A small firm that sets out buildings as a service needs a robot that drives over a bare concrete slab and prints the plan on it at full scale: lines, symbols and lettering. Today two people do this with tape and chalk, and errors show only when walls are up. The firm builds the robots itself, each to order for one crew. It is a premium product: accuracy and days without trouble count for more than price.

The crew places passive targets on the site's control points, and the robot must find its own position from them. It works indoors or under cover, in concrete dust, among grit and offcuts, and near unguarded floor openings. Wheels must not run through fresh ink. It must be able to shift in any direction in tight rooms. It runs on the crew's own 18 V, 5 Ah slide-on tool batteries (rails 50 mm wide over a 42 mm neck), changed without restarting. An emergency stop must still work after one fault of its own.

| Need | Target or limit |
|---|---|
| Volume | 5 a year |
| Mass, ready to work | 30 kg at most, for two people to lift |
| Payload, ink and cleaner | up to 1 kg |
| Working time at 110 W average draw | 1.5 h |
| Height of lettering in one pass | at least 120 mm |
| Marks against control | within 3 mm |
| Speed, printing / travelling | at least 0.2 / 1.0 m/s |
| Doorway to drive through | 700 mm clear |
| Turning on the spot | in a 1.0 m corridor |
| Ramps | 1:12, up and down |
| Floor openings | stops before a wheel reaches the edge, also if power fails |
| Slab | one wheel's spot up to 2 mm out of plane, all wheels still bearing |

# The design

**What the slab asks for**

I size everything at the 30 kg limit. That is 294 N on the floor, or 74 N a wheel. A 1:12 ramp pulls with 294 × 0.083 = 24 N, and gritty concrete adds about 9 N of rolling resistance. The hard cases are the stop before a floor opening, the 3 mm on the marks, and keeping wheels out of wet ink.

Ink settles the layout. A head under the middle of the body would keep the machine short, but the trailing wheels could cross what it has just printed. I hang the head outboard at the rear, 300 mm behind the centre, so the robot drives away from its marks. The price is length, which the 1 m corridor must bear.

**Moving any way at once**

Two driven wheels and a caster would need two motors instead of eight. But they can correct a sideways error at the head only by turning the whole robot. Mecanum wheels move sideways, but their small rollers shake and slip on grit, and slip costs position between fixes. I choose four powered castors. Each wheel trails its steering axis by 42 mm, so it can start in any direction without first stopping to line up.

Each wheel needs 33 N × 0.056 m / 4 = 0.46 N m on the ramp, and about 0.9 N m while also gaining 1 m/s². A frameless 0.25 N m motor through a 6:1 planetary set gives 1.3 N m rated and 3.7 peak. At 190 rpm the 112 mm wheel runs at 1.11 m/s. The middle of the tread lies only 6 mm from the middle of the nearer hub bearing, so the weight loads the 6902 pair lightly. A tyre dragged sideways adds about 0.7 × 74 × 0.056 / 0.009 = 320 N at each bearing.

Dragging a tyre bodily sideways takes about 0.7 × 74 N × 0.042 m = 2.2 N m at the steering axis. The 0.9 N m gear motor and a 20:48 gear pair give 2 N m rated and 5 peak, enough for this short event. The spindle runs in a four-point bearing in the base plate and a 6903 bearing 30 mm higher. Wheel load and a skidding tyre tilt it with up to 74 × 0.044 + 52 × 0.128 = 9.9 N m, or about 330 N at the upper bearing and 380 N at the lower, which is rated at 2.9 kN.

Steering stops would force a castor to unwind in the middle of a line. So motor, brake and encoder leads rise through the hollow spindle to a slip ring, and the castor turns without end.

Sprung legs would follow a rough slab, but the body, and with it the sensors, would then sway. I leave the legs rigid and put the give in the tread: 17 mm of soft polyurethane with twenty cored holes, which I estimate sinks 0.8 mm. A spot 2 mm out of plane changes each wheel by a quarter of that, 0.5 mm, so all four should stay loaded. Beside the tread a tapered rubber lattice, 1.5 mm smaller in radius at its largest, rides about 0.7 mm clear once the tread has sunk, and grips on debris and edges.

**Stopping before a hole**

Seven line sensors watch the floor in a ring at least 240 mm ahead of any tyre, or 200 mm at the rear while the head is lowered. If power fails, spring-applied brakes close on the motor shafts: 4 × 0.32 × 6 / 0.056 = 137 N at the floor. At 30 kg, with 60 ms to close, that stops 1.11 m/s in about 0.20 m on the level and 0.23 m down the ramp. This is tight, and it needs a friction of 0.47, which dust may not give. Two relays in series cut the drives and let the brakes close. The two contacts of a stop button share one head, which can jam, so each side of the deck has a button, with a contact in each relay's circuit.

**Knowing where it is**

One turning distance sensor would measure targets in turn. At 0.25 m/s the robot moves 50 mm in 0.2 s, and dead reckoning would have to fill that gap. I use two sensors that range at the same moment, each on its own pan axis, 244 mm apart on a turret. A 19 bit output encoder resolves 0.24 mm at 20 m.

The two arms carry little over 1 kg each at 122 mm, about 0.033 kg m². Turning that at 10 rad/s² takes 0.33 N m, and the strain wave actuator is rated at 2.9. The pan actuators give 0.75 N m, far above what a 0.35 kg sensor needs; I choose them for their bearings and encoders. The turret stands on four columns down to the base plate, because a 2 mm deck would flex under it.

**Holding the head over rough concrete**

The head has 32 nozzles at 4.5 mm, a band of 139.5 mm. For travel its nozzles stand 48 mm up, and a lift lowers them to 5 mm. A rigid lift would drive the nozzles into the first lip. So the saddle only rests on a shoulder screw under the lift's rod, and a nylon skid can push it up. The skid touches on runners outside the print width, and its middle stays 1.8 mm higher, clear of wet ink.

The moving mass is about 2.3 kg, or 23 N on a 40 N lift. If the skid carries it all and drags with 11 N, each 10 mm guide rod sees 11 × 161 / 2 / 98 = 9 MPa at its root.

**Making five a year**

No part can pay for hard tooling except the wheels' two soft rims, the polyurethane tread and the rubber lattice. Twenty of each a year justify one simple mould apiece, and moulding the tread straight on to its drum bonds it.

- The base plate is 6 mm 6061, laser-cut, with its four steering seats bored in one set-up.
- Panels and deck are 2 mm 5052, laser-cut flat and screwed to posts. A folded tub would be stiffer, but would close off the wiring.
- Legs, gear cases, yoke and saddle are milled 6061, arranged so that related bores are cut in one clamping.
- Shafts, noses and drums are turned.
- Corner covers, docks, ink tray and caps are sintered PA12, which gives bosses and ledges for nothing.

Drives, actuators, sensors, print head, brakes and slip rings are bought.

One 90 Wh pack lasts 0.8 h at 110 W, so I fit two: 180 / 110 = 1.6 h. Each feeds the bus through its own ideal diode, so one can be changed while the other carries on.

**Cables, assembly, service**

One of the turret's two leads lies in loose turns round the tower and the other doubles back behind it, to allow half a turn each way. The head's two 11 mm cables loop freely behind it.

Posts go on the base plate first. Each corner then gets its lower bearing and spindle, the castor from below, and gears and slip ring from above. Trays, rear panel, deck and tower follow; front and sides stay open until the leads are plugged in. Sensors, head and batteries come last. Later, four screws free a corner cover. Three screws from below release a castor, which unplugs while the steering bearings and gears stay in place. The bottles and the power board's fuses sit under separate hatches.

**Check against the brief**

- Mass: estimated 23 kg against 30, to be weighed. Grips for two people to lift by aren't in the model yet, and must be added.
- Payload: missed in volume; the frame carries 1 kg, but the two bottles weigh only 0.52 kg filled. They must hold about twice as much; whether tray and hatch can grow that far has to be worked out.
- Working time: to be tested; 1.6 h by rated capacity, less as the packs age.
- Lettering: met, 139.5 mm.
- Fresh ink: met for the line being printed, if the robot prints driving forward: no wheel reaches farther back than 172 + 108 = 280 mm, and the nozzles are at 300; keeping off earlier lines is left to the route, whose planning has to be worked out.
- Battery fit: met for the rails, as the dock's slots are 50.6 and 42.6 mm wide for 50 and 42; contacts and catch must be tried with the crew's own packs.
- Battery change without restarting: to be tested.
- Marks within 3 mm: to be tested. The sensors resolve 1 mm, but the treads run as moulded, so each wheel's rolling radius must be calibrated. How the sensors search for the targets and tell them apart isn't shown here, and has to be worked out.
- Speed: met by the drives, 0.25 and 1.11 m/s, except down ramps, where I limit it to 0.8 m/s, and head first, where I limit it to 0.25; poor grip on dust may bring the 1.11 below 1.0. Both limits miss the 1.0 m/s and stay open: the floor sensors must look farther ahead, and head first also past a deeper soft edge, or the firm must be asked whether the lower speeds will do.
- Doorway: met, 2 × (187 + 108) = 590 mm with the castors swung out.
- Corridor: met, about 0.9 m, set by the head's cable loops.
- Ramp: met for drive torque; braking grip on dust to be tested.
- Floor openings: to be tested. At full mass and 1.11 m/s down a ramp, if power fails just as an edge comes into view, the brakes would leave about 10 mm, which the sensors' own delay uses up. So the controller holds descents to 0.8 m/s: 0.8 × 0.06 + 0.8² / (2 × 3.8) = 0.13 m, which leaves 0.11 m. Down ramps and on the level alike, the grip measured on dust must set the final speed, which may cost the 1.0 m/s.
- Slab: to be tested with the real tread.
- Emergency stop after one fault: to be tested; a welded relay or a stuck contact leaves the other channel working, and a jammed button head leaves the second button, which opens both channels.
- Cost: not costed.

The weak spots are my own trades. The cable loops keep the printed line about 150 mm from a wall behind the robot. The head has no bumper and relies on low speed and the floor sensors. That can hurt an ankle, so it must get a soft edge that cuts the drives when touched and leaves the floor sensors' view free; its depth has to be worked out. From 0.8 m/s the brakes need up to 0.13 m, and an edge that deep would stand in that view, so head first the controller allows only 0.25 m/s: 0.25 × 0.06 + 0.25² / (2 × 3.8) = 0.02 m. The lead entries at tower and deck are not all sealed, so I claim no IP rating; the filtered fan only keeps dust down. Whether that protects the electronics is for the dust trial to show; if not, the entries must be sealed.

Open points, not yet in the model that follows:

- Holding up release: the dust trial, the head's edge, larger bottles, lifting grips, the search for targets, the route planning, the speed down ramps and head first.

design.py (build123d, millimetres) builds the pieces and their assembly, and ends with product, the parts list, where each made piece names the folder of its shop programs. Its other words: bodies: what moves as one, the first standing still; joins: how the copies of a body hold; joints: a tree, each at 0 in the pose drawn; stops: copies that meet at the end of a range; couples: gears, screws, belts and cables; followers: pushed along until they touch; rolls: how it runs on the floor; cables: drawn only; order: each copy with the way it comes from, and how far; show: about six seconds of the product at work; along: threaded on before the wire is fixed; yearly: how many are made in a year; spec: the ratings, loads, sizes and flows of such a product; drives: what moves each axis; tools: tool points with their payload. Part 1 of 5:

FILE: design.py
"""Construction layout printing rover: four powered castors, a valve jet head at the rear (-y), a turret with two laser distance sensors."""
import math
from collections import namedtuple

from build123d import *


# ---------------------------------------------------------------- fits
LEAD_IN = 0.4  # chamfer on bores, spigots and shaft ends
PILOT_PLAY = 0.04  # comes off the spigot's diameter
FLAT_PLAY = 0.12  # comes off the hub's driving flats; retaining compound fills it
PRINT_PLAY = 0.3
SEAM = 0.3  # between panels and covers
GROOVE_W, GROOVE_DEEP = 0.8, 0.5  # seams that lie in one piece
PITCH = {2: 0.4, 3: 0.5, 4: 0.7, 5: 0.8, 6: 1}
CLEAR = {2: 2.4, 3: 3.4, 4: 4.5, 5: 5.5}
DOWEL_D, DOWEL_L, DOWEL_PRESS = 4, 12, 3.98  # the hole that keeps the dowel is reamed under size
JOURNAL_PRESS, SEAT_PLAY = 0.006, 0.02  # the bearings' turning inner rings are tight (k5) and have shoulders; the small ones' standing outer rings slide in (G7), and the hub's are bonded
CLINCH = {3: (4.2, 6.3, 1.5), 4: (5.4, 7.9, 2)}  # self-clinching nuts: hole, body, height
# Screws in metal are set with medium threadlocker, and the gears are packed with grease.

# ---------------------------------------------------------------- body
BODY_W, BODY_Z, DECK_Z = 456, 120, 252
BODY_L = 420
PANEL_T, PLATE_T, BASE_T = 2, 3, 6
FLOOR_Z = BODY_Z + BASE_T  # top of the base plate
BODY_H = DECK_Z - BODY_Z
POST_H = DECK_Z - PANEL_T - FLOOR_Z
INNER_X, INNER_Y = BODY_W / 2 - PANEL_T, BODY_L / 2 - PANEL_T
COVER_W, COVER_WALL, COVER_R, COVER_SEAM_Z = 71, 1.8, 2, 82
COVER_L = 100
COVER_FEET, COVER_LUGS, COVER_LUG = (12, 88), ((79, 34), (33, 108)), 10  # from the outer corner
COVER_LAP, COVER_TONGUE, COVER_LEDGE_T = 4, 1.5, 3  # a foam strip on a ledge closes the seam from under the deck, and narrows beside the posts
END_HALF, SIDE_HALF = BODY_W / 2 - COVER_W - SEAM, BODY_L / 2 - COVER_L - SEAM
PANEL_COLUMNS, PANEL_ROWS = (133, 149), (11, 37, 95, 123)  # screws of the end panels, up from the body's underside
RELIEF_X, RELIEF_W, RELIEF_L = 122, 2, 6  # slots in the rear panel's top edge
END_POST_W, POST_T, END_POST_BORES = 30, 10, (18, (48, 72))
END_POST_X, END_POST_Y = sum(PANEL_COLUMNS) / 2, INNER_Y - POST_T / 2
SIDE_POST_X, SIDE_POST_Y, SIDE_ROWS = INNER_X - POST_T / 2, 104, (28, 108)
COLUMN_D, COLUMN_AT = 10, 55
BASE_WINDOWS = ((80, 195, -58, 83), (-195, -80, -58, 83), (-107, 107, -180, -86), (-100, 100, 105, 180))
BASE_WINDOW_R = 8
VENT_AT, VENT_D, VENT_HOLE = (106, 46), 30, 25
FAN_AT, FAN_S, FAN_T, FAN_PITCH, FAN_HOLE, FAN_FILTER_T = (70, 85), 40, 10, 32, 3.5, 3  # blows filtered air in, which leaves by the vent and the seams
FAN_SLOTS, FAN_SLOT_W = ((-12, 16), (-6, 30), (0, 34), (6, 30), (12, 16)), 3  # height and length
HATCH_AT, HATCH_WINDOW = (0, -143), (222, 78)  # over the bottles
SERVICE_AT, SERVICE_WINDOW = (-30, 143), (146, 78)  # over the fuses and the power board's plugs
HATCH_T, HATCH_RIM, HATCH_R, GASKET_T, GASKET_SET = 1.5, 12, 8, 1.5, 1  # the foam is squeezed by a third
STOPS_AT, STOP_TRAVEL, BUTTON_AT, BUTTON_HOLE = ((-203, 30), (203, 30)), 4, (-192, -30), 16.2
INLET_AT, INLET_W, INLET_L, INLET_GLAND, INLET_SCREWS = (186, -45), 52, 40, -11, ((16, -12), (16, 12))
INLET_HOLE, INLET_DECK_HOLE, PANEL_NUT_H = 16.2, 25, 2.5
GROMMET_AT, GROMMET_HOLE, GROMMET_PCD = (-104, -78), 18, 8
LIFT_GROMMET_AT, SMALL_GROMMET_HOLE = (-54, -201), 8
RADIO_AT, RADIO_SIZE, RADIO_PITCH, RADIO_HOLE = (92, 145), (62, 60, 62), 40, 12
AERIAL_AT, AERIAL_HOLE = (135, 145), 12.2
# Each drop sensor spreads a fan of 110 degrees from the window in its underside, tilted 52 outward. Four look diagonally from high on the corner covers' sides, over the castors,
# one from the front panel, and two from pockets in the clamp bar, past the head. Their lines overlap in a ring on the floor, at least 240 ahead of any tyre on any heading (200 behind a lowered head).
CLIFF_W, CLIFF_T, CLIFF_H, CLIFF_SCREWS, CLIFF_SEAT, CLIFF_LEAD, CLIFF_HOLE = 12, 8, 22, (5, 17), 5.5, 11, 5
CLIFF_Z, CLIFF_COVER_Y, CLIFF_TURN, CLIFF_HEAD_X = 224, 82, 45, 48  # the windows' height on the body; along the cover from its corner
FLOOR_GROMMET_AT = (66, -200)  # passes the lead of the head's two
RESISTOR_AT, RESISTOR_SIZE, RESISTOR_FEET = (0, 35), (50, 16, 16), ((-20, -10.7), (20, 10.7))  # the base plate is its heat sink
LAMP_Y, LAMP_L, LAMP_W, LAMP_T, LAMP_PITCH, LAMP_HOLE = -70, 120, 14, 7, 104, 6

# ---------------------------------------------------------------- batteries: the dock takes the rails of an 18 V slide-on tool pack
DOCK_Y, DOCK_Z = -66, 164
DOCK_W, DOCK_L, DOCK_T, DOCK_STOP, DOCK_BACK = 68, 84, 11, 8, 3
RAIL_W, RAIL_NECK, RAIL_T = 50, 42, 3
DOCK_SCREWS = [(x, y) for x in (-29.5, 29.5) for y in (4, 72)]
CONTACT_W, CONTACT_L, CONTACT_SPIGOT, CONTACT_BLADES, BLADE_T = 30, 12, 9, (-9, 0, 9), 1  # the middle blade reads the thermistor
CATCH_Y, CATCH_L, CATCH_W, CATCH_DEEP = 70, 6, 16, 1.5
PACK_W, PACK_Y0, PACK_Y1, PACK_COLLAR, PACK_OUT = 78, -19, 91, 18, 55
# Each pack's plus is fused beside its dock; from there a sheathed lead runs to the power board, tied to mounts on the side panel and the tray.
FUSE_Y, FUSE_SIZE, FUSE_SCREWS = -14, (36, 16, 22), ((-10, 0), (10, 0))
PACK_LEAD_D, WALL_MOUNT_Y, WALL_MOUNT_H, TRAY_MOUNT_H, MOUNT_THREAD = 8, 40, 14, 36, 8
TRAY_MOUNTS = ((-140, 96), (140, 96), (20, 72))

# ---------------------------------------------------------------- trays
TRAY_T, TRAY_R, TRAY_LIP = 1.5, 1.5, 25
TRAY_X, TRAY_GAP, TRAY_NOSE = 208, 66, 115
TRAY_Y0, TRAY_Y1, TRAY_Y2, TRAY_Y3 = -73, 64, 104, 192
TRAY_SCREWS = [(s * x, y) for s in (-1, 1) for x, y in ((200, 98), (72, -61), (109, 186))]
BOARD_AT, BOARD_W, BOARD_L, BOARD_T, BOARD_HOLES, STANDOFF_H = (0, 133), 190, 110, 1.6, (90, 50), 8
BOARD_PROPS = [(-1, 40.5), (-10, -48)]  # two more standoffs, where plugs are pushed in
BOARD_POWER_Y, BOARD_SIGNAL_Y = -44, 49  # the two rows of sockets; those with unlike pins take unlike plugs
POWER_SOCKETS = {"left pack": -74, "right pack": -52, "computer": -30, "left drives": 8, "right drives": 30, "turret": 52, "head": 74}
SIGNAL_SOCKETS = {"stop": -74, "button": -58, "bus": -44, "sensors": -24, "pressure": -4, "pump": 9, "valve": 19, "lamp": 29, "fan": 39, "radio": 49, "lift": 62, "packs": 76}
RESISTOR_SOCKET, RIGHT_STOP_SOCKET = (84, -6), (84, 8)
DRIVE_AT, DRIVE_SIZE, DRIVE_PITCH = ((-176, -22), (176, -22), (-176, 52), (176, 52)), (60, 70, 22), 40
COMPUTER_AT, COMPUTER_SIZE, COMPUTER_HOLES = (108, 12), (68, 112, 38), (20, 40)
YAW_DRIVE_AT, YAW_DRIVE_SIZE, SMALL_PITCH = (-108, -10), (46, 40, 18), 24
GYRO_AT, GYRO_SIZE = (-108, 40), (36, 24, 14)
INK_Y, INK_W, INK_L, INK_WALL, INK_FLOOR, INK_RIM = -135, 230, 114, 2, 2.5, 22
INK_EARS, INK_EAR_T = (121, 35), 4
BOTTLE_X, BOTTLE_D, BOTTLE_H, WELL_H = 74, 70, 78, 48
BOTTLE_TOP, ELBOW_H, ELBOW_L, ELBOW_THREAD = BOTTLE_H + 20, 11.5, 14, (10, 6)  # M10 x 1
PAD_H = 11  # pump, valve and damper stand on pads, above spilt ink
PUMP_AT, VALVE_AT, DAMPER_AT, FILTER_AT, FILTER_D = (0, 37), (-18, -3), (0, -39), (18, 0), 28
PUMP_FEET, VALVE_FEET, DAMPER_FEET = ((-31, 0), (31, 0)), ((0, -13), (0, 13)), ((-21, 0), (21, 0))

# ---------------------------------------------------------------- steering: heights from the top of the base plate, motor toward +x
STEER_X, STEER_Y, STEER_TURN = 187, 172, -40
SLEW_BORE, SLEW_OD, SLEW_W, SLEW_SUNK, SLEW_SHOULDER = 25, 41, 8, 2, 37
SLEW_CLAMP = 0.2  # housing and journal end short, so that both rings are clamped
NUT_D, NUT_H, NUT_STEEL = 32, 9.6, 6  # GUK M20 x 1
STEER_OD, STEER_PCD, HOUSING_H, HOUSING_SPIGOT, HOUSING_FLOOR = 68, 60, 8, 1.2, 2.5
MODULE, GEAR_TEETH, PINION_TEETH, BACKLASH = 1, 48, 20, 0.06
CENTRES = MODULE * (GEAR_TEETH + PINION_TEETH) / 2
GEAR_Z0, GEAR_Z1, GEAR_BORE, GEAR_BOSS = 10, 18, 22, 30
KEY_W, KEY_L, KEY_Z, KEY_FLOOR, KEYWAY_TO = 4, 8, 11, 8.5, 12.8
PINION_HUB, PINION_Z1, PINION_BORE, SET_SCREW_Z = 17, 27, 8, 22.5
CASE_TOP, CASE_ROOF, CASE_POCKET, CASE_LOBE, CASE_LOBE_POCKET = 34, 5, 52, 43, 36
GEARMOTOR_D, GEARMOTOR_L, GEARMOTOR_BOSS, GEARMOTOR_PCD = 36, 76, 22, 28
SPINDLE_Z0, SPINDLE_FLANGE_T, SPINDLE_FLANGE, SPINDLE_PCD, SPINDLE_PILOT, SPINDLE_BORE = -12, 5, 54, 44, 20, 12
SPINDLE_THREAD, SPINDLE_THREAD_Z1, SPINDLE_RELIEF = 20, 28.5, 18.4  # M20 x 1
NECK_BORE, NECK_OD, NECK_BEARING_W = 17, 30, 7  # 6903: slides in the case's roof, and shares the castor's moment with the lower bearing
SPINDLE_SCREWS, SPINDLE_SEAT, ACCESS_D = (155, 205, 295), 5, 8  # driven from below, two through the leg and one beside the tyre: the castor comes off, and the steering stays as it is
SCALE_D, SCALE_T, SCALE_BOSS, SCALE_HUB, SCALE_HUB_T, SCALE_FLAT = 28, 6, 21, 24, 6, 7.9  # the case lifts off over this ring
SCALE_Z = SPINDLE_THREAD_Z1 + NECK_BEARING_W + 1
SCALE_HUB_Z, SCALE_SCREW_Z = SCALE_Z + SCALE_T, SCALE_Z + SCALE_T + SCALE_HUB_T / 2
READER_SCREWS, READER_T, READER_BOX = ((-20, -9), (-20, 9)), 9, (-30, -10, -13, 13)
SLIP_D, SLIP_L, SLIP_Z, SLIP_STUB, SLIP_STUB_L, SLIP_EARS, SLIP_EAR_T = 22, 40, 57, 9.5, 12, ((0, -16), (0, 16)), 3
BRACKET_FOOT, BRACKET_SHELF = 3, 4
# Slip ring, stem and plug are wired on the bench, and go down the spindle as one into a socket in the crown. The spindle's flat clocks the plug and drives the stem, and the stem the rotor's flat.
STEM_D, STEM_HEAD, STEM_SKIRT, STEM_GLUE, SLIP_FLAT = 11.6, 20.5, 3, 0.1, 3.7
JACK_FLANGE, JACK_SUNK, JACK_CUP, JACK_TOP = 18, 2, 18, 30  # the castor's socket; heights from the crown's underside
JACK_MOUTH, JACK_DEEP, JACK_KEY, JACK_COLLAR, JACK_TAIL = 8, 8, 1.6, 2, 8

# ---------------------------------------------------------------- castor: u runs along the axle from the steering axis, the wheel trails toward +y
WHEEL_D, TRAIL = 112, 42
AXLE_Z = WHEEL_D / 2
CROWN_Z, CROWN_T, CROWN_R, CROWN_FILLET = 98, 16, 31, 4.5
CROWN_BACK, CROWN_SCALLOP_U, CROWN_GAP = 40, -3, 2
CHANNEL_W, CHANNEL_DEEP, CHANNEL_L = 7, 7, 24  # wire ways under the crown
LEAD_CLAMP_AT, LEAD_CLAMP_L, LEAD_CLAMP_T, LEAD_SQUEEZE = (9, -11), 8, 3, 0.1  # its screw
LEG_U0, LEG_U1, LEG_FRONT, LEG_R, LEG_FLAT, LEG_CORNER = -35, -8, -36, 35, 14, 2
LEG_SCREW_U, LEG_SCREWS, LEG_DOWEL = -22, (-26, 28), 19
LEG_POCKET, LEG_POCKET_DEEP, LEG_POCKET_R = ((-24, -72), (-4, -72), (18, -33), (-24, -33)), 20, 4.5
DRAIN_D, DRAIN_U, DRAIN_AT = 4, -25, 14  # up the leg's sloping underside, from its nose
WIRE_WAY_ANGLE, WIRE_WAY_W, WIRE_WAY_DEEP, WIRE_WAY_R, POTTED_TO = 255, 7, 5, (20, 66), 57  # buries the phase leads until they are past the tyre
PHASE_D, PHASE_PITCH, PHASE_U = 1.6, 1.7, -11.4
STATOR_OD, STATOR_ID, STATOR_U, STACK_L, WINDING_L, WINDING_ROOM = 50, 35, -21, 8, 4, 47.6
ROTOR_BORE, ROTOR_OD, ROTOR_L, ROTOR_U = 26, 33.8, 12, -23
SMALL_BORE, SMALL_OD, SMALL_W, SMALL_SHOULDER, SMALL_U = 8, 16, 5, 13.5, (-31.5, -7.5)  # 688 bearings
WAVE_OD, WAVE_ID, WAVE_T, WAVE_H = 15.6, 12.8, 0.2, 0.9  # 1.6 high when free; takes up the rotor's end play
BRAKE_D, BRAKE_L, BRAKE_PCD, BRAKE_HUB, BRAKE_FLAT, BRAKE_PLAY = 39, 14, 33, 12, 3.4, 0.03
BRAKE_U = LEG_U0 - BRAKE_L
TAIL_U, ENCODER_U = BRAKE_U - 1.5, BRAKE_U - 5
MAGNET_D, MAGNET_T, MAGNET_U = 5, 2.5, TAIL_U - 1
ENCODER_D, ENCODER_PITCH, CAP_D, CAP_H, CAP_WALL, CAP_SEAT, CAP_BOSS = 53, 45, 58, 11, 2, 6.5, 10
GEARBOX_D, GEARBOX_PCD, GEARBOX_PILOT, PILOT_L = 68, 60, 54, 2
RING_U0, RING_U1, REDUCTION = -1, 12, 6
SUN_D, SUN_BORE, SUN_FLAT, SUN_U0, SUN_U1 = 10, 5, 2, 2, 8
NOSE_D, NOSE_FLANGE_U, NOSE_U1, NOSE_RELIEF_U = 38, 17, 38, 13.5
AXLE_D, AXLE_OD, AXLE_W, AXLE_SHOULDER, AXLE_U = 15, 28, 7, 25.5, (15, 24)  # 6902 bearings
SPACER_OD, SPACER_T = 22, AXLE_U[1] - AXLE_U[0] - AXLE_W  # DIN 988; between the inner rings, it keeps the hub's pressing force off the balls
SEAL_BORE, SEAL_OD, SEAL_W = 17, 30, 7
HUB_END, HUB_FLATS, HUB_END_U0, HUB_END_U1, CLIP_GROOVE, CLIP_W = 12, 10, 8.7, 12.7, 14.3, 1.1
HUB_FLANGE, HUB_U0, HUB_U1, HUB_PILOT, HUB_PCD, HUB_SCREWS = 36, 39, 44, 17, 25, 8
TREAD_U0, TREAD_U1, TREAD_EDGE = -1, 26, 1.5
CELL_D, CELL_PCD, CELLS = 10, 94, 20  # cushion holes: the tread sinks about 0.8, and follows a slab that is 2.5 out of plane
DRUM_D, DRUM_WALL, DRUM_WEB, DRUM_LIP, BELL_D = 78, 2.5, 3, 1.5, 46
CORE_U0, CORE_U1, FACE_T = TREAD_U1 + DRUM_LIP, 55, 3
LATTICE_RADII, LATTICE_T, LATTICE_ROWS = (54.5, 53.5, 50), 2, 30
CORE_WALL, CORE_END, CORE_SPOKE = 2, 3, 2.5
LATTICE_WINDOWS = (((2, 53), (-3.5, 53), (-4.5, 47), (-1, 42), (5.5, 36.5), (7.5, 38.5), (2, 43.5), (0.5, 47.5)),
                   ((-0.5, 36), (-2.5, 34), (2.5, 30), (4.5, 32)))
LOBES, LOBE_R, LOBE_ROOT, LOBE_BAND, LOBE_ANGLES = 6, 37.5, 31, 5, (-15, 15, 23, 37)
FACE_D, FACE_PCD, FACE_SCREWS, FACE_SEAT, CORE_BOSS, CORE_SEAT = 100, 84, 12, 1.2, 33, 55
LIMITER_D, LIMITER_BORE = 4.5, 3.3  # the wheel's screws clamp through these, not through the nylon

# ---------------------------------------------------------------- head: y from the middle of the robot
HEAD_Y, HEAD_Z, HEAD_W, HEAD_T = -300, 48, 188, 46
HEAD_TRAVEL = 43  # the lift lets it down to a nozzle gap of 5
NOZZLES, NOZZLE_PITCH, NOZZLE_T = 32, 4.5, 3
RIB_GROUPS, RIBS, RIB_PITCH = (-69.5, 0, 69.5), 8, 3.3
NECK_W, NECK_R, HEAD_LID, NOZZLE_BEVEL = 144, 6, 2.5, 2
NECK_PLAY, MOUTH = 0.8, 1  # the head's seat is wider on the gib screws' side, and flared
LID_SCREW_AT = (84, -12)
STUB_D, STUB_H, PLUG_X, COUPLING_X = 25.4, 41, 42, 80
SOCKET_D, SOCKET_L, PLUG_RING_D, PLUG_RING_L, PLUG_D, PLUG_L, THICK_CABLE = 30, 11, 38, 21, 39, 106, 11
SADDLE_Z, SADDLE_H, SADDLE_W, SADDLE_BACK, SADDLE_CHAMFER = 121, 40, 200, -256, 8
BAR_T, BAR_FACE, CLAMP_GAP = 10, 162, 0.7
BAR_SCREW_X, BAR_SCREW_Z, SIDE_SCREW_Y = 78, (8, 31), -306
SADDLE_SLOT, SADDLE_BORES = (72, 11), (87, -288, 16)  # lightening
BAR_WAY_Z, BAR_WAY_W, BAR_WAY_DEEP, SADDLE_WAY_X, SADDLE_WAY_D = 19.5, 4, 3.5, 83, 6  # the drop sensors' lead runs along the bar's inner face, and through the saddle to its right bore
ROD_X, ROD_Y, ROD_D, ROD_PLAY, ROD_HEAD, ROD_HEAD_T, ROD_SEAT = 82, -268, 10, 0.01, 14, 3, 14
BUSH_D, BUSH_L, BUSH_SEAT, BUSH_GLUE, BUSH_GROOVES = 19, 55, 38, 0.05, (44, 1.3, 18)  # long ball bushes, bonded while they stand on the rods
BUSH_OUT = BUSH_L - BUSH_SEAT
# The saddle rests on the head of a hanger under the lift's rod, and is free to rise from it: the skid carries the head over a rise or a lip.
LIFT_X, LIFT_CASE, LIFT_FLANGE, LIFT_SCREWS = -48, (18, 16, 92), (34, 4), ((-13, 0), (13, 0))
LIFT_SPIGOT, LIFT_ROD, LIFT_STROKE, LIFT_NUT = 12, 9, 50, 6
HANGER_D, HANGER_THREAD, HANGER_HOLE = 8, (6, 11), 10
# The skid's sole covers the nozzle plate but for a slit, and is ramped on every side. It rides on two runners outside the print width, so that its middle stays 1.8 above wet ink.
# The head is down only at printing speed, 0.25 m/s; head first, the rover keeps to 0.25 m/s too, and stops before what the bar's sensors find reaches the head's bare wall.
SOLE_TOP, SOLE_RIM, SOLE_RELIEF, SOLE_Z, SOLE_RAMP, SOLE_SLIT, RUNNER_X = -0.2, -1, -2.2, -4, 11, 5, 75  # heights from the nozzles
TOE_Y, TOE_ROOT, TOE_RAMP, TOE_TIP, TOE_T = 24, 4, 42, (72, 16), 3  # from the head's axis toward the body
SKID_NOSE, SKID_X, SKID_LEG, SKID_GRIP = (18, 25), 63, 16, 7
YOKE_Z, YOKE_H, YOKE_W, YOKE_BAR, YOKE_ARM, YOKE_SCREW_Z = SADDLE_Z + SADDLE_H, 20, 190, 16, (78, 90), (5, 15)
BOX_W, BOX_T, BOX_Z0, BOX_Z1, BOX_SCREWS = 154, 42, 114, 243, [(x, z) for x in (-60, 60) for z in (135, 225)]
BOX_SOCKET_Y, BOX_SOCKET_Z, BOX_SOCKET_X, BOX_DATA_Z, BOX_SUPPLY = -235, (205.5, 133), 91, (191, 215), (0, 180, 16)
BOX_WINDOW = (96, 76)  # through plate and panel: passes the supply lead, and lets the body's air cool the controller's back
HOOD_X0, HOOD_X1, HOOD_H, HOOD_BACK, HOOD_FRONT, HOOD_LID = 115, 156, 39, 18, 38, 4
PLATE_W, PLATE_Z0, PLATE_Z1, PLATE_STEP, PLATE_CORNER = 196, 120, 246, 184, 8
SLOT_X, SLOT_Z, SLOT_W = 90, (192, 235), 5

# ---------------------------------------------------------------- turret: heights from the deck
TURRET_BASE_D, TURRET_BASE_T = 180, 6
TURRET_POCKET_AT, TURRET_POCKET_D, TURRET_POCKET_DEEP, TURRET_SEAL_D = 58, 44, 4.5, 170  # both in its underside
YAW_S, YAW_L, YAW_PILOT, YAW_OUT, YAW_SPIGOT, YAW_HOLES, YAW_PCD, YAW_BORE = 60, 56, 48, 40, 20, 24.5, 30, 6
TABLE_D, TABLE_Z, TABLE_T = 168, 8, 6
TABLE_NOTCH = 10  # turned over each screw of the base, it lets the whole turret come off
TIE_MOUNTS, TIE_MOUNT_H = [(-36, -10), (36, -10)], 27  # relieve the plugs of the two leads that twist
TOWER_W, TOWER_H, TOWER_SIDE_T, TOWER_ROWS = 113, 119, 8, (10, 99)
TOWER_L, TOWER_PITCH, TOWER_WINDOW, TIE_D, PAN_DRIVE_Z = 90, 20, (50, 80), 8, 52
TOP_WINDOW, WINDOW_R, PAN_LEAD_Z = (76, 56), 10, 82
TOWER_SEAM_X, ENGRAVED = 42, 0.3
LID_SIZE, LID_T, LID_SCREWS, COLLARS, COLLAR_BORE = (84, 76), 1.5, ((0, -33), (0, 33)), ((-12, -10), (12, -10)), 10  # shuts the tower's top
GATEWAY_AT, GATEWAY_SIZE = (0, -31), (46, 20, 22)
TOWER_Z = TABLE_Z + TABLE_T
TOWER_X = (TOWER_W - TOWER_SIDE_T) / 2
TOP_Z, TOP_W, TOP_L, TOP_T = TOWER_Z + TOWER_H, 172, 96, 8
PAN_X, PAN_TURNS = 122, (61, -69)  # left, right
ARM_Z, ARM_W, ARM_X0, ARM_X1, ARM_DEEP, ARM_WEB, ARM_TONGUE = 150, 62, -62, 46, 38, 5, 8
ARM_STEP = TOP_W / 2 + SEAM - PAN_X
ARM_SCREWS, ARM_DOWEL = [(x, y) for x in (-55, -43) for y in (-20, 20)], (-49, 0)
PAN_S, PAN_L, PAN_PILOT, PAN_OUT, PAN_OUT_Z, PAN_HOLES, PAN_PCD = 50, 55, 38, 34, 3, 19.5, 25
ARM_POCKET, ARM_POCKET_R = PAN_S + 2, 5.5
PEDESTAL_D, PEDESTAL_Z0, PEDESTAL_Z1, PEDESTAL_PILOT, PEDESTAL_BORE = 49, 1, 19, 16, 12
PEDESTAL_TAP_Z, PEDESTAL_TAP_TURN = 14, 22.5
SENSOR_PLATE_L, SENSOR_PLATE_T, SENSOR_SCREWS = 136, 5, [(x, y) for x in (-35, 55) for y in (-33, 33)]
SENSOR_WINDOW, SENSOR_WINDOW_X = (32, 42), 43  # under the sensor
SENSOR_L, SENSOR_W, SENSOR_H, SENSOR_FLANGE, SENSOR_FLANGE_T, SENSOR_SPLIT, LENS_D = 140, 52, 48, 78, 3, (-48, -12), 17

# ================================================================ features
X, Y, Z = Vector(1, 0, 0), Vector(0, 1, 0), Vector(0, 0, 1)
UP = (Align.CENTER, Align.CENTER, Align.MIN)
CUT = Mode.SUBTRACT
Holes = namedtuple("Holes", "kind d depth way points")  # kind: drill, ream, blind ream, tap, blind tap, sink (d is the screw's), seat (flat bottom)


def mirrored(x, y):
    return [(sx * x, sy * y) for sy in (-1, 1) for sx in (-1, 1)]


def polar(r, angle):
    return r * math.cos(math.radians(angle)), r * math.sin(math.radians(angle))


def bolt_circle(pcd, count=4, start=45):
    return [polar(pcd / 2, start + 360 * k / count) for k in range(count)]


def shifted(points, by):
    return [(x + by[0], y + by[1]) for x, y in points]


def level(points, z):
    return [(x, y, z) for x, y in points]


def run_out(d):
    """How far the core drill goes past a blind thread."""
    return 4 * PITCH[d]


def drill(table):
    """Cuts a table of holes. Threads are plain, at the major diameter."""
    for kind, d, depth, way, points in table:
        with Locations(*[Plane(p, z_dir=way).location for p in points]):
            Cylinder((CLEAR[d] if kind == "sink" else d) / 2, depth, align=UP, mode=CUT)
            if kind == "blind tap":
                Cylinder((d - PITCH[d]) / 2, depth + run_out(d), align=UP, mode=CUT)
            if kind == "blind ream":
                Cylinder(1.9, depth + 1, align=UP, mode=CUT)
            if kind == "sink":
                Cone(1.12 * d, d / 2, 0.62 * d, align=UP, mode=CUT)


def disc(d, z0, z1, *points, mode=Mode.ADD):
    with Locations(*level(points or [(0, 0)], z0)):
        Cylinder(d / 2, z1 - z0, align=UP, mode=mode)


def peg(d, length, way, *points, mode=Mode.ADD):
    with Locations(*[Plane(p, z_dir=way).location for p in points]):
        Cylinder(d / 2, length, align=UP, mode=mode)


def slab(w, l, z0, z1, *points, r=0, mode=Mode.ADD):
    with BuildSketch(Plane.XY.offset(z0)) as outline:
        with Locations(*(points or [(0, 0)])):
            RectangleRounded(w, l, r) if r else Rectangle(w, l)
    extrude(outline.sketch, z1 - z0, dir=Z, mode=mode)


def block(x0, x1, y0, y1, z0, z1, r=0, mode=Mode.ADD):
    slab(x1 - x0, y1 - y0, z0, z1, ((x0 + x1) / 2, (y0 + y1) / 2), r=r, mode=mode)


def hexagon(across, plane, length, mode=Mode.ADD):
    with BuildSketch(plane) as outline:
        RegularPolygon(across / 2, 6, major_radius=False)
    extrude(outline.sketch, length, mode=mode)


def lead_in(d, z, way, *points):
    """Chamfers the mouth of an upright bore that runs toward way (1 or -1) from z."""
    with Locations(*[Plane(p, z_dir=Z * way).location for p in level(points or [(0, 0)], z)]):
        Cone(d / 2 + LEAD_IN, d / 2 - LEAD_IN, 2 * LEAD_IN, align=UP, mode=CUT)


def outline_of(points, r=0):
    with BuildSketch() as outline:
        Polygon(*points, align=None)
        if r:
            fillet(outline.vertices(), r)
    return outline.sketch


def slot_outline(start, end, width):
    with BuildSketch() as outline:
        SlotCenterPoint((Vector(start) + Vector(end)) / 2, end, width)
    return outline.sketch


def half_section(*corners):
    """Corners as (diameter, z) or (diameter, z, chamfer); gives (radius, z)."""
    spots, out = [Vector(c[0] / 2, c[1]) for c in corners], []
    for k, corner in enumerate(corners):
        near = (spots[k - 1], spots[(k + 1) % len(spots)])
        out += [spots[k] + (n - spots[k]).normalized() * corner[2] for n in near] if len(corner) > 2 else [spots[k]]
    return [(round(p.X, 4), round(p.Y, 4)) for p in out]


def turn(section, mode=Mode.ADD):
    with BuildSketch(Plane.XZ) as half:
        Polygon(*section, align=None)
    revolve(half.sketch, Axis.Z, mode=mode)


def gear_outline(teeth):
    """Involute teeth, 20 degrees; one tooth lies on +x."""
    pitch = MODULE * teeth / 2
    base, root, tip = pitch * math.cos(math.radians(20)), pitch - 1.25 * MODULE, pitch + MODULE
    involute = lambda r: math.degrees(math.tan(a := math.acos(base / max(r, base))) - a)
    half = lambda r: 90 / teeth - math.degrees(BACKLASH / 2 / pitch) + involute(pitch) - involute(r)
    radii = [root + (tip - root) * k / 5 for k in range(6)]
    with BuildSketch() as outline:
        with BuildLine():
            for k in range(teeth):
                a, step = 360 * k / teeth, 360 / teeth
                Spline([polar(r, a - half(r)) for r in radii])
                ThreePointArc(polar(tip, a - half(tip)), polar(tip, a), polar(tip, a + half(tip)))
                Spline([polar(r, a + half(r)) for r in reversed(radii)])
                ThreePointArc(polar(root, a + half(root)), polar(root, a + step / 2), polar(root, a + step - half(root)))
        make_face()
    return outline.sketch


# ================================================================ body
CORNERS = mirrored(STEER_X, STEER_Y)  # rear left, rear right, front left, front right
POSTS = mirrored(END_POST_X, END_POST_Y) + mirrored(SIDE_POST_X, SIDE_POST_Y)
COLUMNS = mirrored(COLUMN_AT, COLUMN_AT)
BASE_EDGE, COVER_ROWS = INNER_X - SEAM / 2, [s * (BODY_L / 2 - y) for s in (-1, 1) for y in COVER_FEET]
COVER_SCREWS = [p for x, y in COVER_LUGS for p in mirrored(BODY_W / 2 - x, BODY_L / 2 - y)]
PACK_FEED_Z, PACK_LEAD_Z = DOCK_Z + CONTACT_L / 2, FLOOR_Z + TRAY_T + TRAY_MOUNT_H
RESISTOR_SCREWS = shifted(RESISTOR_FEET, RESISTOR_AT)
INK_SCREWS = shifted(mirrored(*INK_EARS), (0, INK_Y))
LAMP_SCREWS = [(-LAMP_PITCH / 2, LAMP_Y), (LAMP_PITCH / 2, LAMP_Y)]
BASE_CUT_HOLES = [Holes("drill", LAMP_HOLE, BASE_T, -Z, [(0, LAMP_Y, BASE_T)]), Holes("drill", 10, BASE_T, -Z, level(TRAY_MOUNTS, BASE_T))]  # the larger clear screw heads under the tray
BASE_HOLES = [Holes("tap", 4, BASE_T, -Z, level([p for c in CORNERS for p in shifted(bolt_circle(STEER_PCD), c)], BASE_T)),
              Holes("tap", 3, BASE_T, -Z, level(TRAY_SCREWS + INK_SCREWS + LAMP_SCREWS + RESISTOR_SCREWS, BASE_T)),
              Holes("drill", SMALL_GROMMET_HOLE, BASE_T, -Z, level([FLOOR_GROMMET_AT], BASE_T)),
              Holes("drill", CLEAR[4], BASE_T, -Z, level(POSTS + COLUMNS, BASE_T))]
BASE_EDGE_HOLES = [Holes("blind tap", 3, 8, -s * X, [(s * BASE_EDGE, y, BASE_T / 2) for y in COVER_ROWS]) for s in (-1, 1)]


def make_base_plate():
    with BuildPart() as plate:
        slab(2 * BASE_EDGE, 2 * INNER_Y - SEAM, 0, BASE_T, r=2)
        for window in BASE_WINDOWS:
            block(*window, 0, BASE_T, r=BASE_WINDOW_R, mode=CUT)
        disc(SLEW_SHOULDER, 0, BASE_T, *CORNERS, mode=CUT)
        disc(SLEW_OD, BASE_T - SLEW_SUNK, BASE_T, *CORNERS, mode=CUT)  # seats of the steering bearings, H7
        lead_in(SLEW_OD, BASE_T, -1, *CORNERS)
        drill(BASE_CUT_HOLES + BASE_HOLES + BASE_EDGE_HOLES)
    return plate.part


POST_THREAD = 12
POST_END_HOLES = [Holes("blind tap", 4, POST_THREAD, Z, [(0, 0, 0)]), Holes("blind tap", 4, POST_THREAD, -Z, [(0, 0, POST_H)])]
END_POST_HOLES = POST_END_HOLES + [Holes("tap", 4, POST_T, Y, [(x - END_POST_X, -POST_T / 2, z - BASE_T) for x in PANEL_COLUMNS for z in PANEL_ROWS]),
                                   Holes("drill", END_POST_BORES[0], POST_T, Y, [(0, -POST_T / 2, z) for z in END_POST_BORES[1]])]
SIDE_POST_HOLES = POST_END_HOLES + [Holes("tap", 3, POST_T, X, [(-POST_T / 2, 0, z - BASE_T) for z in SIDE_ROWS])]


def make_end_post():
    with BuildPart() as post:
        Box(END_POST_W, POST_T, POST_H, align=UP)
        drill(END_POST_HOLES)
    return post.part


def make_side_post():
    with BuildPart() as post:
        Box(POST_T, POST_T, POST_H, align=UP)
        drill(SIDE_POST_HOLES)
    return post.part


def spacer_section(d, length):
    return half_section((0, 0), (d, 0, LEAD_IN), (d, length, LEAD_IN), (0, length))


def make_column():  # carries the turret down to the base plate
    with BuildPart() as column:
        turn(spacer_section(COLUMN_D, POST_H))
        drill(POST_END_HOLES)
    return column.part


PANEL_H = BODY_H - PANEL_T
END_SCREWS = [(s * x, z) for s in (-1, 1) for x in PANEL_COLUMNS for z in PANEL_ROWS]
YOKE_SCREWS = [(s * sum(YOKE_ARM) / 2, YOKE_Z + z) for s in (-1, 1) for z in YOKE_SCREW_Z]
SLOT_SCREWS = [(-SLOT_X, SLOT_Z[0]), (SLOT_X, SLOT_Z[0])]
REAR_NUTS = shifted(SLOT_SCREWS, (0, -BODY_Z))
REAR_HOLES = [Holes("drill", CLINCH[4][0], PANEL_T, -Z, level(REAR_NUTS, PANEL_T))]
FAN_SCREWS = shifted(mirrored(FAN_PITCH / 2, FAN_PITCH / 2), FAN_AT)
FRONT_CLIFF_SCREWS = [(0, CLIFF_Z - BODY_Z + z) for z in CLIFF_SCREWS]


def make_rear_panel():
    with BuildPart() as panel:
        block(-END_HALF, END_HALF, 0, PANEL_H, 0, PANEL_T)
        disc(CLEAR[4], 0, PANEL_T, *END_SCREWS, *shifted(YOKE_SCREWS + BOX_SCREWS, (0, -BODY_Z)), mode=CUT)
        disc(VENT_HOLE, 0, PANEL_T, VENT_AT, mode=CUT)
        slab(RELIEF_W, 2 * RELIEF_L, 0, PANEL_T, (-RELIEF_X, PANEL_H), (RELIEF_X, PANEL_H), mode=CUT)
        slab(*BOX_WINDOW, 0, PANEL_T, (BOX_SUPPLY[0], BOX_SUPPLY[1] - BODY_Z), r=8, mode=CUT)
        drill(REAR_HOLES)
    return panel.part


def make_front_panel():
    with BuildPart() as panel:
        block(-END_HALF, END_HALF, 0, PANEL_H, 0, PANEL_T)
        disc(CLEAR[4], 0, PANEL_T, *END_SCREWS, mode=CUT)
        disc(CLEAR[3], 0, PANEL_T, *FAN_SCREWS, *FRONT_CLIFF_SCREWS, mode=CUT)
        disc(CLIFF_HOLE, 0, PANEL_T, (0, CLIFF_Z - BODY_Z + CLIFF_LEAD), mode=CUT)
        with BuildSketch():
            for height, length in FAN_SLOTS:
                with Locations((FAN_AT[0], FAN_AT[1] + height)):
                    SlotOverall(length, FAN_SLOT_W)
        extrude(amount=PANEL_T, mode=CUT)
    return panel.part


SIDE_SCREWS = [(s * SIDE_POST_Y, z) for s in (-1, 1) for z in SIDE_ROWS]


def make_side_panel():
    dock = (DOCK_Y, DOCK_Z - BODY_Z)
    with BuildPart() as panel:
        block(-SIDE_HALF, SIDE_HALF, 0, PANEL_H, 0, PANEL_T)
        disc(CLEAR[3], 0, PANEL_T, *SIDE_SCREWS, *shifted(DOCK_SCREWS, dock), *shifted(FUSE_SCREWS, (FUSE_Y, PACK_FEED_Z - BODY_Z)), mode=CUT)
        disc(CLEAR[4], 0, PANEL_T, (WALL_MOUNT_Y, PACK_LEAD_Z - BODY_Z), mode=CUT)
        disc(CONTACT_SPIGOT + 3, 0, PANEL_T, *shifted([(0, CONTACT_L / 2)], dock), mode=CUT)
    return panel.part


def hatch_holes(window):
    x, y = ((side + HATCH_RIM) / 2 for side in window)
    return mirrored(x, y) + [(0, -y), (0, y)]


HATCHES = ((HATCH_AT, HATCH_WINDOW), (SERVICE_AT, SERVICE_WINDOW))
HATCH_SCREWS = [p for at, window in HATCHES for p in shifted(hatch_holes(window), at)]
RADIO_SCREWS = [(-RADIO_PITCH / 2, 0), (RADIO_PITCH / 2, 0)]
GLAND_AT = (INLET_AT[0] + INLET_GLAND, INLET_AT[1])
DECK_NUTS = HATCH_SCREWS + shifted(INLET_SCREWS, INLET_AT)
DECK_HOLES = [Holes("drill", CLINCH[3][0], PANEL_T, -Z, level(DECK_NUTS, PANEL_T))]


def make_deck():
    with BuildPart() as deck:
        with BuildSketch():
            Rectangle(BODY_W, 2 * SIDE_HALF)
            Rectangle(2 * END_HALF, BODY_L)
            with Locations((-3, 0)):  # takes the turret's actuator with its lead outlet
                RectangleRounded(YAW_S + 8, YAW_S + 2, 5, mode=CUT)
            for at, window in HATCHES:
                with Locations(at):
                    RectangleRounded(*window, HATCH_R, mode=CUT)
        extrude(amount=PANEL_T)
        disc(CLEAR[4], 0, PANEL_T, *POSTS, *COLUMNS, mode=CUT)
        disc(CLEAR[3], 0, PANEL_T, *COVER_SCREWS, *shifted(RADIO_SCREWS, RADIO_AT), mode=CUT)
        disc(BUTTON_HOLE, 0, PANEL_T, *STOPS_AT, BUTTON_AT, mode=CUT)
        for d, at in ((INLET_DECK_HOLE, GLAND_AT), (GROMMET_HOLE, GROMMET_AT), (SMALL_GROMMET_HOLE, LIFT_GROMMET_AT), (RADIO_HOLE, RADIO_AT), (AERIAL_HOLE, AERIAL_AT)):
            disc(d, 0, PANEL_T, at, mode=CUT)
        drill(DECK_HOLES)
    return deck.part


def make_hatch(window=HATCH_WINDOW, t=HATCH_T):
    with BuildPart() as hatch:
        slab(*(side + 2 * HATCH_RIM for side in window), 0, t, r=HATCH_RIM / 2)
        disc(CLEAR[3], 0, t, *hatch_holes(window), mode=CUT)
    return hatch.part


def make_gasket(window=HATCH_WINDOW):
    blank = make_hatch(window, GASKET_T)
    with BuildPart() as gasket:
        add(blank)
        slab(*window, 0, GASKET_T, r=HATCH_R, mode=CUT)
    return gasket.part


def make_service_hatch():
    return make_hatch(SERVICE_WINDOW)


def make_service_gasket():
    return make_gasket(SERVICE_WINDOW)


def make_radio_gasket():
    with BuildPart() as gasket:
        slab(*RADIO_SIZE[:2], 0, GASKET_T, r=3)
        disc(RADIO_HOLE, 0, GASKET_T, mode=CUT)
        disc(CLEAR[3], 0, GASKET_T, *RADIO_SCREWS, mode=CUT)
    return gasket.part


def make_inlet_plate():
    with BuildPart() as plate:
        slab(INLET_W, INLET_L, 0, PANEL_T, r=6)
        disc(INLET_HOLE, 0, PANEL_T, (INLET_GLAND, 0), mode=CUT)
        disc(CLEAR[3], 0, PANEL_T, *INLET_SCREWS, mode=CUT)
    return plate.part


def cover_seam(side, z):
    block(*sorted((0, side * COVER_W)), 0, GROOVE_DEEP, z, z + GROOVE_W, mode=CUT)
    block(*sorted((0, side * GROOVE_DEEP)), 0, COVER_L, z, z + GROOVE_W, mode=CUT)


def cover_strip(lap, tongue):
    """Runs along the cover's two edges at the deck: lap wide between the posts, and tongue wide beside them."""
    x, y, end, post = -COVER_W, COVER_L, PANEL_T + 2 * SEAM, PANEL_T + POST_T
    waist, full = post + tongue / 3, post + tongue / 3 + lap - tongue
    return outline_of([(x, end), (x, y), (-end, y), (-end, y + tongue), (-waist, y + tongue), (-full, y + lap), (x - lap, y + lap), (x - lap, full), (x - tongue, waist), (x - tongue, end)])


def make_cover_gasket():  # turned over for a left cover
    with BuildPart() as gasket:
        extrude(cover_strip(COVER_LAP, COVER_TONGUE), GASKET_T, dir=Z)
    return gasket.part


CLIFF_PAD = polar(CLIFF_W / 2, CLIFF_TURN)  # half the face of the wedge that turns a sensor toward the diagonal


def cliff_seat(side):
    return Pos(side * CLIFF_PAD[0], CLIFF_COVER_Y, CLIFF_Z - BODY_Z) * Rot(0, 0, side * CLIFF_TURN)


def make_right_cover():
    """The outer upright edge is the z axis; the cover reaches toward -x and +y. With its four screws out it draws off diagonally and bares the steering unit."""
    lugs, pad = [(-x, y) for x, y in COVER_LUGS], BODY_W / 2 - BASE_EDGE
    with BuildPart() as cover:
        block(-COVER_W, 0, 0, COVER_L, 0, BODY_H)
        fillet(cover.edges().filter_by(Axis.Z).group_by(Axis.X)[-1].sort_by(Axis.Y)[0], COVER_R)
        block(-COVER_W, -COVER_WALL, COVER_WALL, COVER_L, 0, PANEL_H, mode=CUT)
        for y in COVER_FEET:  # pads are screwed to the base plate's edge, and feet stand over it
            block(-pad, -1, y - 5, y + 5, 0, BASE_T + 1)
            block(-7, -1, y - 5, y + 5, BASE_T + PRINT_PLAY, BASE_T + 4)
        peg(CLEAR[3] + PRINT_PLAY, pad, -X, *[(0, y, BASE_T / 2) for y in COVER_FEET], mode=CUT)
        block(-COVER_W, -COVER_W + 3, 1, COVER_L, PANEL_H - COVER_LUG, PANEL_H)  # ribs lead the lugs' load into the walls
        block(-COVER_W, -1, COVER_L - 3, COVER_L, PANEL_H - COVER_LUG, PANEL_H)
        slab(2 * COVER_LUG + 2, COVER_LUG, PANEL_H - COVER_LUG, PANEL_H, (lugs[0][0] + COVER_LUG / 2 + 1, lugs[0][1]), r=3)  # lugs under the deck
        slab(COVER_LUG, 2 * COVER_LUG + 2, PANEL_H - COVER_LUG, PANEL_H, (lugs[1][0], lugs[1][1] - COVER_LUG / 2 - 1), r=3)
        block(-6, -1, COVER_L - 4, COVER_L - 2, BASE_T + PRINT_PLAY, BODY_H - 1)  # ribs along the free edges
        block(-COVER_W + 2, -COVER_W + 4, 1, 6, BASE_T + CASE_TOP + 2, BODY_H - 1)
        extrude(Plane.XY.offset(PANEL_H) * cover_strip(COVER_LAP, COVER_TONGUE), GASKET_SET, dir=-Z, mode=CUT)  # the gasket's seat and ledge
        extrude(Plane.XY.offset(PANEL_H - GASKET_SET) * cover_strip(COVER_LAP, 0.7), COVER_LEDGE_T, dir=-Z)
        disc(2.3, PANEL_H - COVER_LUG, PANEL_H, *lugs, mode=CUT)
        wedge = [(0, -CLIFF_PAD[1]), (2 * CLIFF_PAD[0], CLIFF_PAD[1]), (0, 3 * CLIFF_PAD[1])]  # for a drop sensor
        extrude(Plane.XY.offset(CLIFF_Z - BODY_Z) * outline_of(shifted(wedge, (0, CLIFF_COVER_Y))), CLIFF_H, dir=Z)
        with Locations(cliff_seat(1)):
            peg(2.3, CLIFF_W, Y, *[(0, 0, z) for z in CLIFF_SCREWS], mode=CUT)
            peg(CLIFF_HOLE, CLIFF_W, Y, (0, 0, CLIFF_LEAD), mode=CUT)
        cover_seam(-1, PANEL_H - GROOVE_W / 2)
    return cover.part


def make_left_cover():
    with BuildPart() as cover:
        add(make_right_cover())
        mirror(about=Plane.YZ, mode=Mode.REPLACE)
        cover_seam(1, COVER_SEAM_Z)
    return cover.part


def make_dock():
    """z points out of the body, y up; the pack slides down onto the stop at y = 0."""
    rail, neck = RAIL_W / 2 + PRINT_PLAY, RAIL_NECK / 2 + PRINT_PLAY
    with BuildPart() as dock:
        block(-DOCK_W / 2, DOCK_W / 2, -DOCK_STOP, DOCK_L, 0, DOCK_T, r=3)
        block(-rail, rail, 0, DOCK_L, DOCK_BACK, DOCK_BACK + RAIL_T + 2 * PRINT_PLAY, mode=CUT)
        block(-neck, neck, 0, DOCK_L, DOCK_BACK, DOCK_T, mode=CUT)
        extrude(Plane.XY.offset(DOCK_BACK) * outline_of([(-neck, DOCK_L - 4), (neck, DOCK_L - 4), (neck + 2, DOCK_L), (-neck - 2, DOCK_L)]), DOCK_T, dir=Z, mode=CUT)  # lead-in
        block(-CATCH_W / 2 - 1, CATCH_W / 2 + 1, CATCH_Y - 1, CATCH_Y + CATCH_L + 2 * PRINT_PLAY, 0, DOCK_BACK, mode=CUT)  # takes the pack's catch
        disc(CONTACT_SPIGOT + PRINT_PLAY, 0, DOCK_BACK, (0, CONTACT_L / 2), mode=CUT)
        disc(2.3, 0, 8.5, *DOCK_SCREWS, mode=CUT)
    return dock.part


BOARD_SCREWS = mirrored(*BOARD_HOLES) + BOARD_PROPS
DRIVE_SCREWS = [(0, -DRIVE_PITCH / 2), (0, DRIVE_PITCH / 2)]
SMALL_SCREWS = [(-SMALL_PITCH / 2, 0), (SMALL_PITCH / 2, 0)]

UNIT_SCREWS = ([p for at in DRIVE_AT for p in shifted(DRIVE_SCREWS, at)] + shifted(mirrored(*COMPUTER_HOLES), COMPUTER_AT)
               + shifted(SMALL_SCREWS, YAW_DRIVE_AT) + shifted(SMALL_SCREWS, GYRO_AT))
TRAY_BEND_Y = TRAY_Y0 + TRAY_R + TRAY_T
TRAY_HOLES = [Holes("drill", CLEAR[3], TRAY_T, Z, level(TRAY_SCREWS + UNIT_SCREWS, 0)), Holes("drill", CLEAR[4], TRAY_T, Z, level(TRAY_MOUNTS, 0)),
              Holes("drill", 4.2, TRAY_T, Z, level(shifted(BOARD_SCREWS, BOARD_AT), 0))]


def tray_outline(y0):
    half = [(TRAY_GAP, TRAY_Y1), (TRAY_GAP, y0), (TRAY_X, y0), (TRAY_X, TRAY_Y2), (TRAY_NOSE, TRAY_Y2), (TRAY_NOSE, TRAY_Y3)]
    with BuildSketch() as outline:
        Polygon(*half, *[(-x, y) for x, y in reversed(half)], align=None)
        fillet([v for v in outline.vertices() if v.Y > y0 + 1], 3)
    return outline.sketch


def make_electronics_tray():  # its two lips keep ink off the boards
    outer = TRAY_R + TRAY_T
    with BuildPart() as tray:
        extrude(tray_outline(TRAY_BEND_Y), TRAY_T, dir=Z)
        with BuildSketch(Plane.YZ.offset(TRAY_GAP), Plane.YZ.offset(-TRAY_X)):
            with Locations((TRAY_BEND_Y, outer)):
                Circle(outer)
                Circle(TRAY_R, mode=CUT)
                Rectangle(outer, outer, align=Align.MAX, mode=Mode.INTERSECT)
            with Locations((TRAY_Y0, outer)):
                Rectangle(TRAY_T, TRAY_LIP - outer, align=Align.MIN)
        extrude(amount=TRAY_X - TRAY_GAP)
        drill(TRAY_HOLES)
    return tray.part


BOTTLES = [(-BOTTLE_X, HATCH_AT[1] - INK_Y), (BOTTLE_X, HATCH_AT[1] - INK_Y)]
INK_FEET = shifted(PUMP_FEET, PUMP_AT) + shifted(VALVE_FEET, VALVE_AT) + shifted(DAMPER_FEET, DAMPER_AT)


def make_ink_tray():
    ears = mirrored(*INK_EARS)
    with BuildPart() as tray:
        slab(INK_W, INK_L, 0, INK_RIM, r=8)
        slab(16, 12, 0, INK_EAR_T, *[(x - math.copysign(2, x), y) for x, y in ears], r=3)
        slab(INK_W - 2 * INK_WALL, INK_L - 2 * INK_WALL, INK_FLOOR, INK_RIM, r=6, mode=CUT)
        disc(BOTTLE_D + 2 * (PRINT_PLAY + INK_WALL), 0, WELL_H, *BOTTLES)
        disc(BOTTLE_D + 2 * PRINT_PLAY, INK_FLOOR, WELL_H, *BOTTLES, mode=CUT)
        disc(FILTER_D + 2 * (PRINT_PLAY + INK_WALL), 0, 36, FILTER_AT)
        disc(FILTER_D + 2 * PRINT_PLAY, INK_FLOOR, 36, FILTER_AT, mode=CUT)
        disc(9, 0, PAD_H, *INK_FEET)
        disc(2.3, INK_FLOOR, PAD_H, *INK_FEET, mode=CUT)
        disc(CLEAR[3], 0, INK_EAR_T, *ears, mode=CUT)
    return tray.part


def make_power_board():
    with BuildPart() as board:
        slab(BOARD_W, BOARD_L, 0, BOARD_T)
        disc(3.2, 0, BOARD_T, *BOARD_SCREWS, mode=CUT)
    return board.part


# ================================================================ steering
SLEW_TOP = SLEW_W - SLEW_SUNK
HOUSING_TOP_Z, HOUSING_PILOT = HOUSING_H + HOUSING_SPIGOT, CASE_POCKET - PILOT_PLAY
HOUSING_HOLES = [Holes("drill", CLEAR[4], HOUSING_H, Z, level(bolt_circle(STEER_PCD), SLEW_CLAMP))]


def make_steering_housing():
    """Holds the bearing's outer ring, and is the gear case's floor over its whole outline."""
    with BuildPart() as housing:
        extrude(Plane.XY.offset(HOUSING_H) * case_outline(), HOUSING_FLOOR, dir=-Z)
        disc(STEER_OD, SLEW_CLAMP, HOUSING_H - HOUSING_FLOOR)
        disc(HOUSING_PILOT, HOUSING_H, HOUSING_TOP_Z)
        chamfer(housing.edges().group_by(Axis.Z)[-1], LEAD_IN)
        disc(SLEW_SHOULDER, 0, HOUSING_TOP_Z, mode=CUT)
        disc(SLEW_OD, 0, SLEW_TOP, mode=CUT)
        lead_in(SLEW_OD, SLEW_CLAMP, 1)
        drill(HOUSING_HOLES)
    return housing.part


SPINDLE_Z1, SPINDLE_TOP, SPINDLE_PILOT_L = SPINDLE_Z0 + SPINDLE_FLANGE_T, SCALE_HUB_Z + SCALE_HUB_T + 0.5 + STEM_SKIRT, 3
SPINDLE_NECK, NECK_SEAT = NECK_BORE - 0.01, NECK_OD + SEAT_PLAY
SPINDLE_SECTION = half_section(
    (SPINDLE_BORE, SPINDLE_Z0 - SPINDLE_PILOT_L), (SPINDLE_PILOT - PILOT_PLAY, SPINDLE_Z0 - SPINDLE_PILOT_L, LEAD_IN), (SPINDLE_PILOT - PILOT_PLAY, SPINDLE_Z0),
    (SPINDLE_FLANGE, SPINDLE_Z0, LEAD_IN), (SPINDLE_FLANGE, SPINDLE_Z1, LEAD_IN), (GEAR_BOSS, SPINDLE_Z1), (GEAR_BOSS, -SLEW_SUNK), (SLEW_BORE + JOURNAL_PRESS, -SLEW_SUNK),
    (SLEW_BORE + JOURNAL_PRESS, SLEW_TOP - SLEW_CLAMP, LEAD_IN), (GEAR_BORE - 0.02, SLEW_TOP - SLEW_CLAMP), (GEAR_BORE - 0.02, GEAR_Z1 - 2, LEAD_IN), (SPINDLE_RELIEF, GEAR_Z1 - 2), (SPINDLE_RELIEF, GEAR_Z1),
    (SPINDLE_THREAD, GEAR_Z1), (SPINDLE_THREAD, SPINDLE_THREAD_Z1, 0.7), (SPINDLE_NECK, SPINDLE_THREAD_Z1), (SPINDLE_NECK, SPINDLE_TOP, LEAD_IN), (SPINDLE_BORE, SPINDLE_TOP))
SPINDLE_BOLTS, SPINDLE_DOWEL = [polar(SPINDLE_PCD / 2, a) for a in SPINDLE_SCREWS], (SPINDLE_PCD / 2, 0)
SPINDLE_HOLES = [Holes("tap", 4, SPINDLE_FLANGE_T, Z, level(SPINDLE_BOLTS, SPINDLE_Z0)), Holes("ream", DOWEL_D, SPINDLE_FLANGE_T, -Z, level([SPINDLE_DOWEL], SPINDLE_Z1))]


def make_spindle():
    with BuildPart() as spindle:
        turn(SPINDLE_SECTION)
        drill(SPINDLE_HOLES)
        with BuildSketch(Plane.YZ.offset(KEY_FLOOR)):  # keyway for DIN 6885 A 4 x 4
            with Locations((0, KEY_Z)):
                SlotOverall(KEY_L + 0.1, KEY_W, rotation=90)
        extrude(amount=KEY_W, mode=CUT)
        block(SCALE_FLAT, NECK_BORE, -NECK_BORE, NECK_BORE, SCALE_HUB_Z, SPINDLE_TOP, mode=CUT)  # for the encoder ring's set screw and the slip ring's stem
    return spindle.part


GEAR_TIP, PINION_TIP = MODULE * (GEAR_TEETH + 2), MODULE * (PINION_TEETH + 2)
GEAR_SECTION = half_section((GEAR_BORE, SLEW_TOP, LEAD_IN), (GEAR_BOSS, SLEW_TOP), (GEAR_BOSS, GEAR_Z0), (GEAR_TIP, GEAR_Z0), (GEAR_TIP, GEAR_Z1), (GEAR_BORE, GEAR_Z1))
PINION_SECTION = half_section((PINION_BORE, GEAR_Z0), (PINION_TIP, GEAR_Z0), (PINION_TIP, GEAR_Z1), (PINION_HUB, GEAR_Z1), (PINION_HUB, PINION_Z1, LEAD_IN), (PINION_BORE, PINION_Z1, LEAD_IN))
PINION_HOLES = [Holes("tap", 4, PINION_HUB / 2 - 2, -X, [(PINION_HUB / 2, 0, SET_SCREW_Z)])]


def make_steering_gear():
    with BuildPart() as gear:
        extrude(Plane.XY.offset(GEAR_Z0) * gear_outline(GEAR_TEETH), GEAR_Z1 - GEAR_Z0, dir=Z)
        disc(GEAR_BOSS, SLEW_TOP, GEAR_Z0)
        disc(GEAR_BORE, SLEW_TOP, GEAR_Z1, mode=CUT)
        lead_in(GEAR_BORE, SLEW_TOP, 1)
        block(0, KEYWAY_TO, -KEY_W / 2, KEY_W / 2, SLEW_TOP, GEAR_Z1, mode=CUT)
    return gear.part


def make_pinion():
    with BuildPart() as pinion:
        extrude(Plane.XY.offset(GEAR_Z0) * gear_outline(PINION_TEETH), GEAR_Z1 - GEAR_Z0, dir=Z)
        disc(PINION_HUB, GEAR_Z1, PINION_Z1)
        chamfer(pinion.edges().group_by(Axis.Z)[-1], LEAD_IN)
        disc(PINION_BORE, GEAR_Z0, PINION_Z1, mode=CUT)
        lead_in(PINION_BORE, PINION_Z1, -1)
        drill(PINION_HOLES)
    return pinion.part


MOTOR_AT, CASE_CEILING = (CENTRES, 0), CASE_TOP - CASE_ROOF
GEARMOTOR_SCREWS = shifted(bolt_circle(GEARMOTOR_PCD), MOTOR_AT)
CASE_HOLES = [Holes("drill", CLEAR[4], CASE_TOP - HOUSING_H, Z, level(bolt_circle(STEER_PCD), HOUSING_H)),
              Holes("drill", CLEAR[3], CASE_ROOF, Z, level(GEARMOTOR_SCREWS, CASE_CEILING)),
              Holes("tap", 3, CASE_ROOF, Z, level(READER_SCREWS, CASE_CEILING))]
CASE_PLUG_AT = (CENTRES + CASE_LOBE / 2, 0, SET_SCREW_Z)
CASE_KEY_HOLE = [Holes("tap", 6, 5, -X, [CASE_PLUG_AT])]  # with its plug out, a hexagon key reaches the pinion's set screw, and grease the mesh
